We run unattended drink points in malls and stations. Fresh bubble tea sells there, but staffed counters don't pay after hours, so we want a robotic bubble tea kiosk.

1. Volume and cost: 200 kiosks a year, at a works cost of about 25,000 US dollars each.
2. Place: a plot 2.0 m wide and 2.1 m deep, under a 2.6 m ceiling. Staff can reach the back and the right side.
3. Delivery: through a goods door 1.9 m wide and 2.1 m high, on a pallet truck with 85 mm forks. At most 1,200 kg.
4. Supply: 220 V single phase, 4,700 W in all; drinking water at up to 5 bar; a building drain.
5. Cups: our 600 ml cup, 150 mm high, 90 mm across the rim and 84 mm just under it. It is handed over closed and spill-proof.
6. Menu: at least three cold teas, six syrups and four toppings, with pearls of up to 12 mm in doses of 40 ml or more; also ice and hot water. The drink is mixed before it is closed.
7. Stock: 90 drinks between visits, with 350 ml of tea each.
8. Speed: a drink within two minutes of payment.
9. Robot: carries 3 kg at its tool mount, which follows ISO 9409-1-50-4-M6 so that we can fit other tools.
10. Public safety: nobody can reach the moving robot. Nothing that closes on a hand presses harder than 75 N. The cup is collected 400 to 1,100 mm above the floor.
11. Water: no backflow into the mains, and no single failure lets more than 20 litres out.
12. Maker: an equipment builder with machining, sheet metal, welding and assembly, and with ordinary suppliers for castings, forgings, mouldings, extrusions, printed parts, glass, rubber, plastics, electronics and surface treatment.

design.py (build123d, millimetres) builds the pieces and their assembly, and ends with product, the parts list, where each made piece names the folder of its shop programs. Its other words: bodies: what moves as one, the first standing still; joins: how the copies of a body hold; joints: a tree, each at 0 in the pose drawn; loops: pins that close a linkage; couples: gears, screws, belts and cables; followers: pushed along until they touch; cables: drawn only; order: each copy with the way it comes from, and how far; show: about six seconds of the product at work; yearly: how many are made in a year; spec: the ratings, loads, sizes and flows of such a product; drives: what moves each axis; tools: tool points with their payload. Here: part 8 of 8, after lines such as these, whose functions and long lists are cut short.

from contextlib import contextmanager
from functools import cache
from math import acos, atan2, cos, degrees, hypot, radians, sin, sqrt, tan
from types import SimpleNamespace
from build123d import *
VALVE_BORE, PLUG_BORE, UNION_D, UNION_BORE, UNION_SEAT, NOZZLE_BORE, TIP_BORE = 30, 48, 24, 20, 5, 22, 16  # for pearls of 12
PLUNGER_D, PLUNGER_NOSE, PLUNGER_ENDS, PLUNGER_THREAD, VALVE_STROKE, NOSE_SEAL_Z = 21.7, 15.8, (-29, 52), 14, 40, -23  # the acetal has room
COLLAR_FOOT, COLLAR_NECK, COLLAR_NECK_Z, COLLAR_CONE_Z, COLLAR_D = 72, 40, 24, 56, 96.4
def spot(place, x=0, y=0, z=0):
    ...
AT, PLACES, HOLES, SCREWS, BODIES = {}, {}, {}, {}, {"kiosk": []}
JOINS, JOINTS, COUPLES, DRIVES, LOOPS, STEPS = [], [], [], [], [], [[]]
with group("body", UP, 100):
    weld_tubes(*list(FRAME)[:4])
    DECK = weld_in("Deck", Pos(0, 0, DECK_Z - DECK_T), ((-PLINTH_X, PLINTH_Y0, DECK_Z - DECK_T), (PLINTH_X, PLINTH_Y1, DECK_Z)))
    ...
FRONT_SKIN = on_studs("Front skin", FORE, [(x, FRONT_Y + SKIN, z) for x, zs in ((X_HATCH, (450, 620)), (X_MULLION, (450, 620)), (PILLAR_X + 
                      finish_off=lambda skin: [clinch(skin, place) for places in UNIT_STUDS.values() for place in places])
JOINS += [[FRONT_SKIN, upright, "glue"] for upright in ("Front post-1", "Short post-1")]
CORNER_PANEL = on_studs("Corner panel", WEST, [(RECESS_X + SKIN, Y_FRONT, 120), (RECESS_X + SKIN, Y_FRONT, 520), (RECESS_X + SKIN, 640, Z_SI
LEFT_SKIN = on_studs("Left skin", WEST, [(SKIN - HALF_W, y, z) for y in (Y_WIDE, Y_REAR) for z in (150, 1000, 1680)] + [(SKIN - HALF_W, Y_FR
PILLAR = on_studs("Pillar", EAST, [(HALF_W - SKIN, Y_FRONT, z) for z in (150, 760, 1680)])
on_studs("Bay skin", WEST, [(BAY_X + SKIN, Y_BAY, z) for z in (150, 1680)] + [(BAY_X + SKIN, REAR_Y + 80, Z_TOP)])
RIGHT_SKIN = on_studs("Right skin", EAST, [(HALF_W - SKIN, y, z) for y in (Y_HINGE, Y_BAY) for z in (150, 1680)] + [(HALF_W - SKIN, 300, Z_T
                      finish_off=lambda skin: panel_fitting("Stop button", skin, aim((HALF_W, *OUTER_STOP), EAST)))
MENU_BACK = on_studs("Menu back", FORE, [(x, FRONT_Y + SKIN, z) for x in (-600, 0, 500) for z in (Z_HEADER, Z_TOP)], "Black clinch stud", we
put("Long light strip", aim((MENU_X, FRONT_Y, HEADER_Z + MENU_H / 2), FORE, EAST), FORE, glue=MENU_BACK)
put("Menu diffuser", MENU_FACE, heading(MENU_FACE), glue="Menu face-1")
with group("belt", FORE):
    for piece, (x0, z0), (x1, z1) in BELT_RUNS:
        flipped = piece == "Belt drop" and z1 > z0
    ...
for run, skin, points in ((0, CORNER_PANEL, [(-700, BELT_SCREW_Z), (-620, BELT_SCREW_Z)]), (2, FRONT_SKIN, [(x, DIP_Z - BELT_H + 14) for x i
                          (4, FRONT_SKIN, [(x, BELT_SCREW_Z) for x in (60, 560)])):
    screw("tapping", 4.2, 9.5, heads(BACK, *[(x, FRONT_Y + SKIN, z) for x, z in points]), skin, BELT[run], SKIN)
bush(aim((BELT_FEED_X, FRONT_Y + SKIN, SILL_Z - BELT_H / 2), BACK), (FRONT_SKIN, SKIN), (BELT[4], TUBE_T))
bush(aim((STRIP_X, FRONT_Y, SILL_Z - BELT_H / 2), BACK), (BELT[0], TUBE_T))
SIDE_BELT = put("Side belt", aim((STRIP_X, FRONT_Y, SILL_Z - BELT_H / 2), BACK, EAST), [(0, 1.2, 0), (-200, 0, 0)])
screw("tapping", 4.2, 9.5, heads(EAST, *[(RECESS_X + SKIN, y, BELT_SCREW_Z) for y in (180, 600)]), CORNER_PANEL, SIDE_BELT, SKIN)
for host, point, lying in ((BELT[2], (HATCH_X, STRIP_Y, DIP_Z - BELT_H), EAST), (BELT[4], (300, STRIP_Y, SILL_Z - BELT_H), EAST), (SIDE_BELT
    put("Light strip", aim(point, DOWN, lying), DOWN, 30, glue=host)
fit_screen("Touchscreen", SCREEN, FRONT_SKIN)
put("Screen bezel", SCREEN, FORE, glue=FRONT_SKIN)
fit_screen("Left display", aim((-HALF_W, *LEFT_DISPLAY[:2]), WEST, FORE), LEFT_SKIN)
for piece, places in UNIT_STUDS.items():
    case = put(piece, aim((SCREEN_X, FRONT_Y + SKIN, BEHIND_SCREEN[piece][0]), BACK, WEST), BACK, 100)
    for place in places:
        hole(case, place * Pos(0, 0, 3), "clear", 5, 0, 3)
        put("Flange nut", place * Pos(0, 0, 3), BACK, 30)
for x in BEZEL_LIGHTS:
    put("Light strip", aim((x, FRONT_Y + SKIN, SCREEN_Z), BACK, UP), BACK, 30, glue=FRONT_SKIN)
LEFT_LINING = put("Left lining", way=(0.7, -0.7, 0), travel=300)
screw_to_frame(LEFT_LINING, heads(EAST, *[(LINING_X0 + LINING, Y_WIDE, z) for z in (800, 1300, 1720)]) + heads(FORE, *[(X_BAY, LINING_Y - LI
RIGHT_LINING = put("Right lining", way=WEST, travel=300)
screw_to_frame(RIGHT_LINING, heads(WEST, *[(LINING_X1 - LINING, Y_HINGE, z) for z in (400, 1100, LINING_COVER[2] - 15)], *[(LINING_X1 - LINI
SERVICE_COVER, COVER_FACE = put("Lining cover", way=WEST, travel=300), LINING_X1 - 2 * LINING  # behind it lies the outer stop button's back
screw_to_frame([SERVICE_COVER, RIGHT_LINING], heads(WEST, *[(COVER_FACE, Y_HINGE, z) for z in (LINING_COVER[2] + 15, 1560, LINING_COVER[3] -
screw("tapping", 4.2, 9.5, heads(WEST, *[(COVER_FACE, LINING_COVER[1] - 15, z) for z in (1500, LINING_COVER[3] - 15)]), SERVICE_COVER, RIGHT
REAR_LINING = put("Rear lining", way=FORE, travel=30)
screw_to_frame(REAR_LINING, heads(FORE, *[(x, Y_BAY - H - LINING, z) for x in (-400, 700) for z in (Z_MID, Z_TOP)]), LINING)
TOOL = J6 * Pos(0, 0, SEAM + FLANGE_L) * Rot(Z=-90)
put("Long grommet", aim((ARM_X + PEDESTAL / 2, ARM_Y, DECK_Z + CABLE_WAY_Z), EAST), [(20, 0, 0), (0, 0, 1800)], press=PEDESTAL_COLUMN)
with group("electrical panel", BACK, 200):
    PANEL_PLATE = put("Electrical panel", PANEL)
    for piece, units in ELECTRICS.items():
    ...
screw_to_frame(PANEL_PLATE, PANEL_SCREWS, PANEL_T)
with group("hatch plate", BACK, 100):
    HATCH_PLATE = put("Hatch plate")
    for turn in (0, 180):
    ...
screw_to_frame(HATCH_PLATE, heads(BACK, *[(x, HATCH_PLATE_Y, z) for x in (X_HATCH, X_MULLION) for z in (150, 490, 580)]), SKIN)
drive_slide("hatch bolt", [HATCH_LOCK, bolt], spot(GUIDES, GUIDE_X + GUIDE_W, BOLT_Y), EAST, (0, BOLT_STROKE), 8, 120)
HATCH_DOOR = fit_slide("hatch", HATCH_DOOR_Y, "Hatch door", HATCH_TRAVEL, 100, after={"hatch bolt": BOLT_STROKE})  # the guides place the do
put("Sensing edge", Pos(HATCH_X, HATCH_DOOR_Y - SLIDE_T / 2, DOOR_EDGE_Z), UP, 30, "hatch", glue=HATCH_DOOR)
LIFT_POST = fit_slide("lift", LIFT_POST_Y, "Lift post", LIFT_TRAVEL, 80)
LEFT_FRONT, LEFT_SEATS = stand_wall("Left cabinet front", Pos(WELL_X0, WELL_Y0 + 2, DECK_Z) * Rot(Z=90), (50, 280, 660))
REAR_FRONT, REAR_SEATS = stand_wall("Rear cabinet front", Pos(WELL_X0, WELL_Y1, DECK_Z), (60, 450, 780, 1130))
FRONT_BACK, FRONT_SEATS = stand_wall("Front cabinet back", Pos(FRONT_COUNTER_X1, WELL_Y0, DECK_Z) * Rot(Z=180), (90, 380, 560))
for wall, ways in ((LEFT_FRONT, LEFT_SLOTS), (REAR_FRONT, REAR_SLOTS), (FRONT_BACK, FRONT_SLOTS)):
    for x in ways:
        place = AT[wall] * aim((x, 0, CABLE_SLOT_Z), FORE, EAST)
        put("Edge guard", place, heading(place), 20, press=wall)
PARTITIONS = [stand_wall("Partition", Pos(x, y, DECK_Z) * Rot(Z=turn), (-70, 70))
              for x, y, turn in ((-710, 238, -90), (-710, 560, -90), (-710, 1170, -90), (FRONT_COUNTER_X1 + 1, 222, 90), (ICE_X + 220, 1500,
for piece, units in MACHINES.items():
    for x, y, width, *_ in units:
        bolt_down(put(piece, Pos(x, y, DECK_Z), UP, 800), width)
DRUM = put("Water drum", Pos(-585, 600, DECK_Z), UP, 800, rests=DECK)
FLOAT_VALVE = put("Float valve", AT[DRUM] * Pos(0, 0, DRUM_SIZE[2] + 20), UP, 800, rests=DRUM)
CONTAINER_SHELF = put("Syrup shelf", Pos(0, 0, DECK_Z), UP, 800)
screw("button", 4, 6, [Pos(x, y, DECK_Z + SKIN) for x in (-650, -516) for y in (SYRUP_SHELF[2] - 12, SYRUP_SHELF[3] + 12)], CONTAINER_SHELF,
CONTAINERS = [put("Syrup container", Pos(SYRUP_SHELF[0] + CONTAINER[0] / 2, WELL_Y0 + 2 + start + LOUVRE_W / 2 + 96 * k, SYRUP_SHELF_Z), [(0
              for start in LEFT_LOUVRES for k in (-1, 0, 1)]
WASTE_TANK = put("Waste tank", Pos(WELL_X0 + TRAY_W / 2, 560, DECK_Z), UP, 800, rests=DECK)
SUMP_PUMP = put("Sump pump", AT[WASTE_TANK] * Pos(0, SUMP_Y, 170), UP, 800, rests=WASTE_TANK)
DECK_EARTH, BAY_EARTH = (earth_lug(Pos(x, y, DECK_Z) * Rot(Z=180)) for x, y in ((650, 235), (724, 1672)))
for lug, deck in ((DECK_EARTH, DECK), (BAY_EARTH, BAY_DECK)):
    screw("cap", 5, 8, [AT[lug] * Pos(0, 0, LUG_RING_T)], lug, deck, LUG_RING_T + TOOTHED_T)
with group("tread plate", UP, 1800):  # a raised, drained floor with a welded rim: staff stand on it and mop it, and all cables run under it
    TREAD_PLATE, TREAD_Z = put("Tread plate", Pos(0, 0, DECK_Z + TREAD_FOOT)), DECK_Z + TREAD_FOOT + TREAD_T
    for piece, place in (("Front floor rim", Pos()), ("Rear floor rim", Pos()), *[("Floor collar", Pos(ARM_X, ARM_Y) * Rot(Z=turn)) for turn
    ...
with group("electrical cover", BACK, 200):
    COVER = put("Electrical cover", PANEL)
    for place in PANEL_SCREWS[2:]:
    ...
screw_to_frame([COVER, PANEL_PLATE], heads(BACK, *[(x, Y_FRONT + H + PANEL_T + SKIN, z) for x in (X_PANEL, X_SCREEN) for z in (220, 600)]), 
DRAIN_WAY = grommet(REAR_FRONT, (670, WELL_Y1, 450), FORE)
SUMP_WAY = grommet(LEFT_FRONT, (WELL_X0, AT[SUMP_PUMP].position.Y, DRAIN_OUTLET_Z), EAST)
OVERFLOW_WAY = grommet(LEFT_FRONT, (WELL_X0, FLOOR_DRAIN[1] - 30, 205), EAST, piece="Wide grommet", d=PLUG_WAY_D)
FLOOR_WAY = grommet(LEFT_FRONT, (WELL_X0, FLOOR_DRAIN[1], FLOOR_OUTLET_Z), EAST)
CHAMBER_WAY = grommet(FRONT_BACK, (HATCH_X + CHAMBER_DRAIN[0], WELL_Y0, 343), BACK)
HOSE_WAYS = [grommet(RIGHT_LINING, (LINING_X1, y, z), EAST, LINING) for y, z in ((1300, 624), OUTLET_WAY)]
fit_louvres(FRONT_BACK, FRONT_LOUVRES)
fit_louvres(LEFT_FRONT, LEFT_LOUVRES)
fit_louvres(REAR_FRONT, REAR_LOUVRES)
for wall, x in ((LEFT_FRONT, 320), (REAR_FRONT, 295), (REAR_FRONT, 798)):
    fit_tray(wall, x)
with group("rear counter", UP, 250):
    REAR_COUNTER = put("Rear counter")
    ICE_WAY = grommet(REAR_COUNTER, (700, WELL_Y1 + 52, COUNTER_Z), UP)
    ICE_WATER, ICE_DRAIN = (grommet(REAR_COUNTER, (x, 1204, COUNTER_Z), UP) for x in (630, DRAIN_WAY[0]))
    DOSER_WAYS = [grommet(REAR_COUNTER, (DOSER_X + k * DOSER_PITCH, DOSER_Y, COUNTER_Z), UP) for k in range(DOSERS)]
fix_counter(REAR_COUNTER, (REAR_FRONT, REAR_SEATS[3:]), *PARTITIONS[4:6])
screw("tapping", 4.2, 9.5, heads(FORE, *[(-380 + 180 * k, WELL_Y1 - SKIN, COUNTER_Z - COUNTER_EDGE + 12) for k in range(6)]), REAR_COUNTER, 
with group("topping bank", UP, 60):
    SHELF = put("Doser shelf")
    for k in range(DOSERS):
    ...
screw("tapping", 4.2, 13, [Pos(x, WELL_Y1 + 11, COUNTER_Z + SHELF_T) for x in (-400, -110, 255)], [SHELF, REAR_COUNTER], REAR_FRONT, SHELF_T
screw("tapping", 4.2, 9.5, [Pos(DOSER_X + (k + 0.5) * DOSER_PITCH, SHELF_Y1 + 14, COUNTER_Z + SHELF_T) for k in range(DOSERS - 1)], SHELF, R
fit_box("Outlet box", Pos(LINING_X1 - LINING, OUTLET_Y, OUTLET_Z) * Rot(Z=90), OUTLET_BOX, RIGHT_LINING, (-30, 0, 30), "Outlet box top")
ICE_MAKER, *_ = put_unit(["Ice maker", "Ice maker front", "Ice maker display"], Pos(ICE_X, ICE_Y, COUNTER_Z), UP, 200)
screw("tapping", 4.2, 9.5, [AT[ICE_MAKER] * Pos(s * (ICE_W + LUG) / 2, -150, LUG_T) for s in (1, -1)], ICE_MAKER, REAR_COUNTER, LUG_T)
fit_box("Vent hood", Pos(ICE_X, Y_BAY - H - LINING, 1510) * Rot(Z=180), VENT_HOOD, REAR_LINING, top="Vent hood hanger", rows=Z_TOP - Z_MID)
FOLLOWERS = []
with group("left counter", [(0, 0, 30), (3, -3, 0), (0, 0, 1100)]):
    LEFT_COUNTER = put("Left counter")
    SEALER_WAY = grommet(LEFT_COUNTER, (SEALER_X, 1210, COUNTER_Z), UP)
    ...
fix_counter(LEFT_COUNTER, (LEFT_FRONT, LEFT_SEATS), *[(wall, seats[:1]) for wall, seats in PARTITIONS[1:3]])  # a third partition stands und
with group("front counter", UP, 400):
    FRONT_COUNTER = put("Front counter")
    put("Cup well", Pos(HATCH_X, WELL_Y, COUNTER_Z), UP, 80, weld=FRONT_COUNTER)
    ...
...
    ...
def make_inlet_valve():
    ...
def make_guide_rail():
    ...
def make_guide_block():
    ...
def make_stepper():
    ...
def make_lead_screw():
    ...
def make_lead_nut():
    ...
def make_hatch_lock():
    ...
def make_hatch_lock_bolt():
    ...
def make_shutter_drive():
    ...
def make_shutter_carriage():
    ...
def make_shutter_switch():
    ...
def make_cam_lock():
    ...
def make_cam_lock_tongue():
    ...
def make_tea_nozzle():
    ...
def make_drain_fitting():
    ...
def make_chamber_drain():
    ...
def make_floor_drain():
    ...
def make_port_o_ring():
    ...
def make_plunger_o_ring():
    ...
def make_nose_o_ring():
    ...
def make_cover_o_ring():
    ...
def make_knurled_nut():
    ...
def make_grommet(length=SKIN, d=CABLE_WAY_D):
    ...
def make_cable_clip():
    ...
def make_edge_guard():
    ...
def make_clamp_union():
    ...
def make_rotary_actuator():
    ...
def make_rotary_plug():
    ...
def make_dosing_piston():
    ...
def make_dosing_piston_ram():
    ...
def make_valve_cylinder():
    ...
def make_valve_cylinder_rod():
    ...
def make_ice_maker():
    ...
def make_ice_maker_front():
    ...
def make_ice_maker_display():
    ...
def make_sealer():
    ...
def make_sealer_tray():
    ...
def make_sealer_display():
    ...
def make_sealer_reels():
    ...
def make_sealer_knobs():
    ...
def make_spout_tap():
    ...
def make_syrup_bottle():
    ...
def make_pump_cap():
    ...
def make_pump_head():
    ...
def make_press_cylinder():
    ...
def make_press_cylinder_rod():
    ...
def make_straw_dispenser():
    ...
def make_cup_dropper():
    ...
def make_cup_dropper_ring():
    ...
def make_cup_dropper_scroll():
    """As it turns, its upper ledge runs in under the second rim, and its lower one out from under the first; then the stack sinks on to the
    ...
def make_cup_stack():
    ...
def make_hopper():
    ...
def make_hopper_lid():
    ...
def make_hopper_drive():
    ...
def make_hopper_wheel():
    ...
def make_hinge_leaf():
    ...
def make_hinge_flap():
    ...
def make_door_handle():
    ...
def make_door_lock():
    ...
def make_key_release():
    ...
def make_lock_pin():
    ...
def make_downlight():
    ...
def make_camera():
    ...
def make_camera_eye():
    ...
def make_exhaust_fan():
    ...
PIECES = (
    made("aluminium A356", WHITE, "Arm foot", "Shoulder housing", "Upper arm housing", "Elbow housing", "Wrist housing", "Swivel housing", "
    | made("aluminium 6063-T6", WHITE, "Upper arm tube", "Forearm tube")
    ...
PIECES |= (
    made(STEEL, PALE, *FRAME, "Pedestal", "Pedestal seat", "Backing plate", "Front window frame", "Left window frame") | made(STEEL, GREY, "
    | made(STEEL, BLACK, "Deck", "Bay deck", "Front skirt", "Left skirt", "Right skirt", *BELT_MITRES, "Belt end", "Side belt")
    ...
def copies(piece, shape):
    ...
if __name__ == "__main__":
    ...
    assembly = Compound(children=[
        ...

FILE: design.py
        *copies("Hatch plate", make_hatch_plate()),  # Hatch plate
        *copies("Stainless stud", make_stainless_stud()),  # Stainless stud
        *copies("Hatch guide", make_hatch_guide()),  # Hatch guide
        *copies("Hatch lock", make_hatch_lock()),  # Hatch lock
        *copies("Hatch lock bolt", make_hatch_lock_bolt()),  # Hatch lock bolt
        *copies("Slide bracket", make_slide_bracket()),  # Slide bracket
        *copies("Guide rail", make_guide_rail()),  # Guide rail
        *copies("Guide block", make_guide_block()),  # Guide block
        *copies("Carriage", make_carriage()),  # Carriage
        *copies("Stepper", make_stepper()),  # Stepper
        *copies("Lead screw", make_lead_screw()),  # Lead screw
        *copies("Lead nut", make_lead_nut()),  # Lead nut
        *copies("Motor plate", make_motor_plate()),  # Motor plate
        *copies("Countersunk screw M3x6", make_screw("flat", 3, 6)),  # Countersunk screw M3x6
        *copies("Button screw M3x6", make_screw("button", 3, 6)),  # Button screw M3x6
        *copies("Hatch door", make_hatch_door()),  # Hatch door
        *copies("Cap screw M3x50", make_screw("cap", 3, 50)),  # Cap screw M3x50
        *copies("Cap screw M5x8", make_screw("cap", 5, 8)),  # Cap screw M5x8
        *copies("Sensing edge", make_sensing_edge()),  # Sensing edge
        *copies("Lift post", make_lift_post()),  # Lift post
        *copies("Left cabinet front", make_left_cabinet_front()),  # Left cabinet front
        *copies("Rear cabinet front", make_rear_cabinet_front()),  # Rear cabinet front
        *copies("Front cabinet back", make_front_cabinet_back()),  # Front cabinet back
        *copies("Edge guard", make_edge_guard()),  # Edge guard
        *copies("Partition", make_partition()),  # Partition
        *copies("Hot tank", make_hot_tank()),  # Hot tank
        *copies("Air compressor", make_air_compressor()),  # Air compressor
        *copies("Valve bank", make_valve_bank()),  # Valve bank
        *copies("Tea pump", make_tea_pump()),  # Tea pump
        *copies("Water filter", make_water_filter()),  # Water filter
        *copies("Syrup pumps", make_syrup_pumps()),  # Syrup pumps
        *copies("Water pump", make_water_pump()),  # Water pump
        *copies("Leak sensor", make_leak_sensor()),  # Leak sensor
        *copies("Pearl warmer", make_pearl_warmer()),  # Pearl warmer
        *copies("Water drum", make_water_drum()),  # Water drum
        *copies("Float valve", make_float_valve()),  # Float valve
        *copies("Syrup shelf", make_syrup_shelf()),  # Syrup shelf
        *copies("Syrup container", make_syrup_container()),  # Syrup container
        *copies("Waste tank", make_waste_tank()),  # Waste tank
        *copies("Sump pump", make_sump_pump()),  # Sump pump
        *copies("Earth lock washer", make_earth_lock_washer()),  # Earth lock washer
        *copies("Earth lug", make_earth_lug()),  # Earth lug
        *copies("Tread plate", make_tread_plate()),  # Tread plate
        *copies("Front floor rim", make_front_floor_rim()),  # Front floor rim
        *copies("Rear floor rim", make_rear_floor_rim()),  # Rear floor rim
        *copies("Floor collar", make_floor_collar()),  # Floor collar
        *copies("Floor drain", make_floor_drain()),  # Floor drain
        *copies("Tread foot", make_tread_foot()),  # Tread foot
        *copies("Countersunk screw M5x12", make_screw("flat", 5, 12)),  # Countersunk screw M5x12
        *copies("Electrical cover", make_electrical_cover()),  # Electrical cover
        *copies("Breaker lid", make_breaker_lid()),  # Breaker lid
        *copies("Filter fan", make_filter_fan()),  # Filter fan
        *copies("Outlet filter", make_outlet_filter()),  # Outlet filter
        *copies("Earth stud", make_earth_stud()),  # Earth stud
        *copies("Tapping screw 4.2x13", make_screw("tapping", 4.2, 13)),  # Tapping screw 4.2x13
        *copies("Grommet", make_grommet()),  # Grommet
        *copies("Louvred panel", make_louvred_panel()),  # Louvred panel
        *copies("Clinch pin", make_clinch_pin()),  # Clinch pin
        *copies("Cam lock", make_cam_lock()),  # Cam lock
        *copies("Cam lock tongue", make_cam_lock_tongue()),  # Cam lock tongue
        *copies("Drip tray", make_drip_tray()),  # Drip tray
        *copies("Drip tray side", make_drip_tray_side()),  # Drip tray side
        *copies("Drain fitting", make_drain_fitting()),  # Drain fitting
        *copies("Drip grid", make_drip_grid()),  # Drip grid
        *copies("Rear counter", make_rear_counter()),  # Rear counter
        *copies("Doser shelf", make_doser_shelf()),  # Doser shelf
        *copies("Valve block", make_valve_block()),  # Valve block
        *copies("Valve cover", make_valve_cover()),  # Valve cover
        *copies("Clamp union", make_clamp_union()),  # Clamp union
        *copies("Topping nozzle", make_topping_nozzle()),  # Topping nozzle
        *copies("Cover O-ring", make_cover_o_ring()),  # Cover O-ring
        *copies("Hexagon screw M3x8", make_screw("hexagon", 3, 8)),  # Hexagon screw M3x8
        *copies("Rotary actuator", make_rotary_actuator()),  # Rotary actuator
        *copies("Rotary plug", make_rotary_plug()),  # Rotary plug
        *copies("Cap screw M4x16", make_screw("cap", 4, 16)),  # Cap screw M4x16
        *copies("Plunger O-ring", make_plunger_o_ring()),  # Plunger O-ring
        *copies("Valve cylinder", make_valve_cylinder()),  # Valve cylinder
        *copies("Valve cylinder rod", make_valve_cylinder_rod()),  # Valve cylinder rod
        *copies("Valve plunger", make_valve_plunger()),  # Valve plunger
        *copies("Nose O-ring", make_nose_o_ring()),  # Nose O-ring
        *copies("Port O-ring", make_port_o_ring()),  # Port O-ring
        *copies("Topping collar", make_topping_collar()),  # Topping collar
        *copies("Hexagon screw M5x12", make_screw("hexagon", 5, 12)),  # Hexagon screw M5x12
        *copies("Topping cylinder", make_topping_cylinder()),  # Topping cylinder
        *copies("Topping lid", make_topping_lid()),  # Topping lid
        *copies("Dosing piston", make_dosing_piston()),  # Dosing piston
        *copies("Dosing piston ram", make_dosing_piston_ram()),  # Dosing piston ram
        *copies("Button screw M5x10", make_screw("button", 5, 10)),  # Button screw M5x10

        *copies("Knurled nut", make_knurled_nut()),  # Knurled nut
        *copies("Nozzle block", make_nozzle_block()),  # Nozzle block
        *copies("Nozzle block side", make_nozzle_block_side()),  # Nozzle block side
        *copies("Hose guide", make_hose_guide()),  # Hose guide
        *copies("Tea nozzle", make_tea_nozzle()),  # Tea nozzle
        *copies("End cover", make_end_cover()),  # End cover
        *copies("Outlet box", make_outlet_box()),  # Outlet box
        *copies("Outlet box side", make_outlet_box_side()),  # Outlet box side
        *copies("Outlet box top", make_outlet_box_top()),  # Outlet box top
        *copies("Ice maker", make_ice_maker()),  # Ice maker
        *copies("Ice maker front", make_ice_maker_front()),  # Ice maker front
        *copies("Ice maker display", make_ice_maker_display()),  # Ice maker display
        *copies("Vent hood", make_vent_hood()),  # Vent hood
        *copies("Vent hood side", make_vent_hood_side()),  # Vent hood side
        *copies("Vent hood hanger", make_vent_hood_hanger()),  # Vent hood hanger
        *copies("Left counter", make_left_counter()),  # Left counter
        *copies("Spout tap", make_spout_tap()),  # Spout tap
        *copies("Spout", make_spout()),  # Spout
        *copies("Sealer", make_sealer()),  # Sealer
        *copies("Sealer tray", make_sealer_tray()),  # Sealer tray
        *copies("Sealer display", make_sealer_display()),  # Sealer display
        *copies("Sealer reels", make_sealer_reels()),  # Sealer reels
        *copies("Sealer knobs", make_sealer_knobs()),  # Sealer knobs
        *copies("Rack stand", make_rack_stand()),  # Rack stand
        *copies("Bottle tray", make_bottle_tray()),  # Bottle tray
        *copies("Bottle divider", make_bottle_divider()),  # Bottle divider
        *copies("Syrup bottle", make_syrup_bottle()),  # Syrup bottle
        *copies("Pump head", make_pump_head()),  # Pump head
        *copies("Pump cap", make_pump_cap()),  # Pump cap
        *copies("Press cylinder", make_press_cylinder()),  # Press cylinder
        *copies("Press cylinder rod", make_press_cylinder_rod()),  # Press cylinder rod
        *copies("Press plate", make_press_plate()),  # Press plate
        *copies("Button screw M6x16", make_screw("button", 6, 16)),  # Button screw M6x16
        *copies("Front counter", make_front_counter()),  # Front counter
        *copies("Cup well", make_cup_well()),  # Cup well
        *copies("Straw box", make_straw_box()),  # Straw box
        *copies("Shutter drive", make_shutter_drive()),  # Shutter drive
        *copies("Shutter carriage", make_shutter_carriage()),  # Shutter carriage
        *copies("Well shutter", make_well_shutter()),  # Well shutter
        *copies("Shutter switch", make_shutter_switch()),  # Shutter switch
        *copies("Hatch chamber", make_hatch_chamber()),  # Hatch chamber
        *copies("Chamber side", make_chamber_side()),  # Chamber side
        *copies("Chamber collar", make_chamber_collar()),  # Chamber collar
        *copies("Chamber drain", make_chamber_drain()),  # Chamber drain
        *copies("Light curtain", make_light_curtain()),  # Light curtain
        *copies("Straw dispenser", make_straw_dispenser()),  # Straw dispenser
        *copies("Straw box cover", make_straw_box_cover()),  # Straw box cover
        *copies("Lift platform", make_lift_platform()),  # Lift platform
        *copies("Countersunk screw M4x12", make_screw("flat", 4, 12)),  # Countersunk screw M4x12
        *copies("Dowel 6x20", make_dowel(6, 20)),  # Dowel 6x20
        *copies("Arm foot", make_arm_foot()),  # Arm foot
        *copies("Shoulder housing", make_shoulder_housing()),  # Shoulder housing
        *copies("Bearing outer ring", make_bearing_outer_ring()),  # Bearing outer ring
        *copies("Bearing inner ring", make_bearing_inner_ring()),  # Bearing inner ring
        *copies("Large stator", make_large_stator()),  # Large stator
        *copies("Large rotor shaft", make_large_rotor_shaft()),  # Large rotor shaft
        *copies("Large rotor", make_large_rotor()),  # Large rotor
        *copies("Large bearing plate", make_large_bearing_plate()),  # Large bearing plate
        *copies("Lead sleeve", make_lead_sleeve()),  # Lead sleeve
        *copies("Wave washer", make_wave_washer()),  # Wave washer
        *copies("Cap screw M2.5x10", make_screw("cap", 2.5, 10)),  # Cap screw M2.5x10
        *copies("Large brake", make_large_brake()),  # Large brake
        *copies("Large brake disc", make_large_brake_disc()),  # Large brake disc
        *copies("Encoder hub", make_encoder_hub()),  # Encoder hub
        *copies("Tube bearing outer ring", make_tube_bearing_outer_ring()),  # Tube bearing outer ring
        *copies("Tube bearing inner ring", make_tube_bearing_inner_ring()),  # Tube bearing inner ring
        *copies("Motor encoder ring", make_motor_encoder_ring()),  # Motor encoder ring
        *copies("Large reducer case", make_large_reducer_case()),  # Large reducer case
        *copies("Large reducer output", make_large_reducer_output()),  # Large reducer output
        *copies("Large wave generator", make_large_wave_generator()),  # Large wave generator
        *copies("Cap screw M3x30", make_screw("cap", 3, 30)),  # Cap screw M3x30
        *copies("Large lip seal", make_large_lip_seal()),  # Large lip seal
        *copies("Large hub", make_large_hub()),  # Large hub
        *copies("Large wire tube", make_large_wire_tube()),  # Large wire tube
        *copies("Harness sleeve", make_harness_sleeve()),  # Harness sleeve
        *copies("Cap screw M4x14", make_screw("cap", 4, 14)),  # Cap screw M4x14
        *copies("Output encoder ring", make_output_encoder_ring()),  # Output encoder ring
        *copies("Joint driver", make_joint_driver()),  # Joint driver
        *copies("Encoder reader", make_encoder_reader()),  # Encoder reader
        *copies("Harness grip", make_harness_grip()),  # Harness grip
        *copies("Harness socket", make_harness_socket()),  # Harness socket
        *copies("Joint band", make_joint_band()),  # Joint band
        *copies("Upper arm housing", make_upper_arm_housing()),  # Upper arm housing
        *copies("Upper arm tube", make_upper_arm_tube()),  # Upper arm tube
        *copies("Countersunk screw M3x8", make_screw("flat", 3, 8)),  # Countersunk screw M3x8
        *copies("Upper arm band", make_upper_arm_band()),  # Upper arm band
        *copies("Elbow housing", make_elbow_housing()),  # Elbow housing
        *copies("Forearm tube", make_forearm_tube()),  # Forearm tube
        *copies("Forearm band", make_forearm_band()),  # Forearm band
        *copies("Wrist housing", make_wrist_housing()),  # Wrist housing
        *copies("Small stator", make_small_stator()),  # Small stator
        *copies("Small rotor shaft", make_small_rotor_shaft()),  # Small rotor shaft
        *copies("Small rotor", make_small_rotor()),  # Small rotor
        *copies("Small bearing plate", make_small_bearing_plate()),  # Small bearing plate
        *copies("Small brake", make_small_brake()),  # Small brake
        *copies("Small brake disc", make_small_brake_disc()),  # Small brake disc
        *copies("Small reducer case", make_small_reducer_case()),  # Small reducer case
        *copies("Small reducer output", make_small_reducer_output()),  # Small reducer output
        *copies("Small wave generator", make_small_wave_generator()),  # Small wave generator
        *copies("Cap screw M2.5x25", make_screw("cap", 2.5, 25)),  # Cap screw M2.5x25
        *copies("Small lip seal", make_small_lip_seal()),  # Small lip seal
        *copies("Small hub", make_small_hub()),  # Small hub
        *copies("Small wire tube", make_small_wire_tube()),  # Small wire tube
        *copies("Cap screw M3x10", make_screw("cap", 3, 10)),  # Cap screw M3x10
        *copies("Swivel housing", make_swivel_housing()),  # Swivel housing
        *copies("Button screw M3x10", make_screw("button", 3, 10)),  # Button screw M3x10
        *copies("Hand housing", make_hand_housing()),  # Hand housing
        *copies("Tool flange", make_tool_flange()),  # Tool flange
        *copies("Tool socket", make_tool_socket()),  # Tool socket
        *copies("Teach button", make_teach_button()),  # Teach button
        *copies("Tool fuse", make_tool_fuse()),  # Tool fuse
        *copies("Harness plug", make_harness_plug()),  # Harness plug
        *copies("Large cap", make_large_cap()),  # Large cap
        *copies("Large O-ring", make_large_o_ring()),  # Large O-ring
        *copies("Tapping screw 2.2x9.5", make_screw("tapping", 2.2, 9.5)),  # Tapping screw 2.2x9.5
        *copies("Small cap", make_small_cap()),  # Small cap
        *copies("Small O-ring", make_small_o_ring()),  # Small O-ring
        *copies("Shoulder cap", make_shoulder_cap()),  # Shoulder cap
        *copies("Light ring", make_light_ring()),  # Light ring
        *copies("Light ring button", make_light_ring_button()),  # Light ring button
        *copies("Hand cap", make_hand_cap()),  # Hand cap
        *copies("Hand light", make_hand_light()),  # Hand light
        *copies("Hand light button", make_hand_light_button()),  # Hand light button
        *copies("Gripper adapter", make_gripper_adapter()),  # Gripper adapter
        *copies("Cap screw M6x20", make_screw("cap", 6, 20)),  # Cap screw M6x20
        *copies("Gripper head", make_gripper_head()),  # Gripper head
        *copies("Gripper servo", make_gripper_servo()),  # Gripper servo
        *copies("Gripper servo rod", make_gripper_servo_rod()),  # Gripper servo rod
        *copies("Cap screw M3x16", make_screw("cap", 3, 16)),  # Cap screw M3x16
        *copies("Gripper yoke", make_gripper_yoke()),  # Gripper yoke
        *copies("Gripper crank", make_gripper_crank()),  # Gripper crank
        *copies("Dowel 4x40", make_dowel(4, 40)),  # Dowel 4x40
        *copies("Grooved pin", make_grooved_pin()),  # Grooved pin
        *copies("Gripper link", make_gripper_link()),  # Gripper link
        *copies("Finger carrier", make_finger_carrier()),  # Finger carrier
        *copies("Cup finger", make_cup_finger()),  # Cup finger
        *copies("Countersunk screw M3x12", make_screw("flat", 3, 12)),  # Countersunk screw M3x12
        *copies("Link pin", make_link_pin()),  # Link pin
        *copies("Link pin clip", make_link_pin_clip()),  # Link pin clip
        *copies("Gripper cover", make_gripper_cover()),  # Gripper cover
        *copies("Tapping screw 2.2x6.5", make_screw("tapping", 2.2, 6.5)),  # Tapping screw 2.2x6.5
        *copies("Gripper barrel", make_gripper_barrel()),  # Gripper barrel
        *copies("Tapping screw 2.9x9.5", make_screw("tapping", 2.9, 9.5)),  # Tapping screw 2.9x9.5
        *copies("Cap screw M8x25", make_screw("cap", 8, 25)),  # Cap screw M8x25
        *copies("Cup", make_cup()),  # Cup
        *copies("Corner cover", make_corner_cover()),  # Corner cover
        *copies("Front glazing tape", make_front_glazing_tape()),  # Front glazing tape
        *copies("Setting block", make_setting_block()),  # Setting block
        *copies("Front glass", make_front_glass()),  # Front glass
        *copies("Left glazing tape", make_left_glazing_tape()),  # Left glazing tape
        *copies("Left glass", make_left_glass()),  # Left glass
        *copies("Notice plate", make_notice_plate()),  # Notice plate
        *copies("Hatch surround", make_hatch_surround()),  # Hatch surround
        *copies("Hatch sleeve", make_hatch_sleeve()),  # Hatch sleeve
        *copies("Sleeve trim", make_sleeve_trim()),  # Sleeve trim
        *copies("Freezer", make_freezer()),  # Freezer
        *copies("Tea barrel", make_tea_barrel()),  # Tea barrel
        *copies("Freezer door", make_freezer_door()),  # Freezer door
        *copies("Freezer lid", make_freezer_lid()),  # Freezer lid
        *copies("Freezer handle", make_freezer_handle()),  # Freezer handle
        *copies("Rear panel", make_rear_panel()),  # Rear panel
        *copies("Mains gland", make_mains_gland()),  # Mains gland
        *copies("Inlet valve", make_inlet_valve()),  # Inlet valve
        *copies("Bulkhead union", make_bulkhead_union()),  # Bulkhead union
        *copies("Service panel", make_service_panel()),  # Service panel
        *copies("Security tapping screw 4.2x9.5", make_screw("security tapping", 4.2, 9.5)),  # Security tapping screw 4.2x9.5
        *copies("Ceiling", make_ceiling()),  # Ceiling
        *copies("Downlight", make_downlight()),  # Downlight
        *copies("Camera", make_camera()),  # Camera
        *copies("Camera eye", make_camera_eye()),  # Camera eye
        *copies("Bay roof", make_bay_roof()),  # Bay roof
        *copies("Exhaust fan", make_exhaust_fan()),  # Exhaust fan
        *copies("Cornice soffit", make_cornice_soffit()),  # Cornice soffit
        *copies("Cornice fascia", make_cornice_fascia()),  # Cornice fascia
        *copies("Cornice plate", make_cornice_plate()),  # Cornice plate
        *copies("Crown front", make_crown_front()),  # Crown front
        *copies("Crown back", make_crown_back()),  # Crown back
        *copies("Roof", make_roof()),  # Roof
        *copies("Centre sign", make_centre_sign()),  # Centre sign
        *copies("Slat", make_slat()),  # Slat
        *copies("Round sign back", make_round_sign_back()),  # Round sign back
        *copies("Round sign rim", make_round_sign_rim()),  # Round sign rim
        *copies("Tapping screw 4.2x50", make_screw("tapping", 4.2, 50)),  # Tapping screw 4.2x50
        *copies("Round sign lamp", make_round_sign_lamp()),  # Round sign lamp
        *copies("Round sign face", make_round_sign_face()),  # Round sign face
        *copies("Door lock", make_door_lock()),  # Door lock
        *copies("Key release", make_key_release()),  # Key release
        *copies("Rope eye", make_rope_eye()),  # Rope eye
        *copies("Door skin", make_door_skin()),  # Door skin
        *copies("Door stile", make_door_stile()),  # Door stile
        *copies("Door head", make_door_head()),  # Door head
        *copies("Right display", make_right_display()),  # Right display
        *copies("Right display panel", make_right_display_panel()),  # Right display panel
        *copies("Door handle", make_door_handle()),  # Door handle
        *copies("Door liner", make_door_liner()),  # Door liner
        *copies("Lock pin", make_lock_pin()),  # Lock pin
        *copies("Cable clip", make_cable_clip()),  # Cable clip
        *copies("Cup dropper", make_cup_dropper()),  # Cup dropper
        *copies("Cup dropper ring", make_cup_dropper_ring()),  # Cup dropper ring
        *copies("Cup dropper scroll", make_cup_dropper_scroll()),  # Cup dropper scroll
        *copies("Cup stack", make_cup_stack()),  # Cup stack
        *copies("Cup magazine", make_cup_magazine()),  # Cup magazine
        *copies("Magazine stay", make_magazine_stay()),  # Magazine stay
        *copies("Hopper drive", make_hopper_drive()),  # Hopper drive
        *copies("Hopper wheel", make_hopper_wheel()),  # Hopper wheel
        *copies("Hopper", make_hopper()),  # Hopper
        *copies("Hopper lid", make_hopper_lid()),  # Hopper lid
        *copies("Hinge leaf", make_hinge_leaf()),  # Hinge leaf
        *copies("Hinge flap", make_hinge_flap()),  # Hinge flap
        *copies("Security screw M6x12", make_screw("security", 6, 12)),  # Security screw M6x12
    ])


product = {
    "name": "Robotic bubble tea kiosk",
    "yearly": 200,
    "pieces": PIECES,
    "bodies": BODIES,
    "joins": JOINS,

    "joints": JOINTS,
    "loops": LOOPS,
    "couples": COUPLES,
    "followers": FOLLOWERS,
    "drives": DRIVES,
    "tools": [{"on": FLANGE_COPY, "at": spot(TOOL), "payload_kg": 3}],
    # 230 V, 19 A: cord through the gland to the main breaker (25 A) and the earth leakage breaker. Breakers 1 to 6 (10 A) feed the hot tank; the ice maker; the
    #   compressor; the freezer; the arm supply and, through contactors 3 and 4, the sealer; pearl warmer, both displays and control supply. Each load's neutral and
    #   earth cores end on the two bars. Frame, panel cover, door skin, door liner and rear panel each have an earth lead on a toothed washer.
    # 48 V, 15 A: arm supply, fuse of 15 A, contactors 1 and 2 in series, arm controller with the brake chopper beside it, and the harness from board to board through
    #   all six joints: 48 V and ground of 1.5 mm2 in FEP (24 A), the CAN pair, and latching plugs (15 A, 30 A at peak). The leads pass the hollow shafts with bare
    #   contacts, which then click into their plugs; a grip in each board takes the twist. The controller keeps the sum of the joints under 15 A. Each joint driver
    #   feeds its motor (6 A, 13 A peak in the phases) and, at half duty, its 24 V brake, and reads both encoder rings and the bus voltage. Its socket J6 (12 V behind
    #   0.2 A) serves the light ring at the base, and the hand light and the teach button at the roll joint. A fuse of 2 A in the tool flange feeds the gripper's servo.
    # 24 V, 12 A, from the control supply to six fuses of 6.3 A. Through contactors 1 and 2: fuse 1, four tea pumps and board 1 (inlet valve, and by the door loom two cup
    #   droppers and two granule wheels; it reads their home switches, the drum's high level, the waste tank's level and the leak sensor; three outputs are spare); fuse 3,
    #   syrup and water pumps, valve bank and straw dispenser; fuse 5, the shutter and, through safety relay 3, two stepper drivers (hatch, lift; 1 A each). Always on:
    #   fuse 2, board 2 (ice signal through contactor 2, sealer start, door lock, menu light, roof and panel fans, downlights and round sign, belt and bezel lights, hatch
    #   lock; it reads safety relay 3 and the drum's low level); fuse 4, crown lights and sump pump; fuse 6, the three safety relays and the contactors' coils. One drink pump runs at a time.
    # 12 V, 5 A: control supply to the Android host, and from there to touchscreen, payment reader and camera.
    # Commands: the host has a line to the arm controller, and one RS-485 chain: boards 2 and 1, stepper drivers, shutter, straw dispenser, tea pumps 4 and 3, valve bank,
    #   tea pumps 2 and 1, water pump, syrup pumps.
    # Stop: either stop button or the door lock's switch opens safety relay 1, which drops all four contactors: arm, sealer, steppers, pumps and motors are dead, the
    #   inlet valve shuts, the valve bank dumps its air, and springs close the brakes and the dosers' plungers. Safety relay 2 lets the arm run only while the hatch is
    #   bolted or the shutter closes the well. The light curtain or the hatch door's sensing edge opens safety relay 3, which cuts the steppers of hatch and lift.
    # Air, 6 bar: compressor, valve bank, and from there each doser's plunger, plug and piston, and the three syrup presses.
    # Water: mains, inlet valve, float valve, drum, filter, pump, and by its three valves the hot tank, the ice maker or the cold nozzle. The inlet valve is open only
    #   while the drum fills; the high-level switch or the leak sensor shuts it, and the overflow carries its 2 L/min to the floor drain. The vented hot tank overflows
    #   to its nozzle as it is filled. Teas and syrups each have a pump of their own between container and nozzle. After each dose a tea pump runs backward, and returns
    #   what stands in its line to the cold barrel; staff flush the lines daily from a barrel of cleaner. The trays drain into the waste tank, and its pump empties it to
    #   the building's drain. A low drum, a full tank or a leak stops the sales.
    "cables": CABLES,
    "order": STEPS[0],
    "show": SHOW,
    "spec": {"size": [1739, 1894, 2318], "grams": 1000000, "volts": 220, "watts": 4160,
             "flows": [{"of": "syrup", "bar": 1, "in": spot(AT["Topping collar-1"], z=COLLAR_NECK_Z / 2), "out": spot(AT["Topping nozzle-1"], z=-75),
                        "open": {"topping valve 1": VALVE_STROKE}, "shut": {"topping valve 1": 0}, "bore": TIP_BORE - 1}]},
}
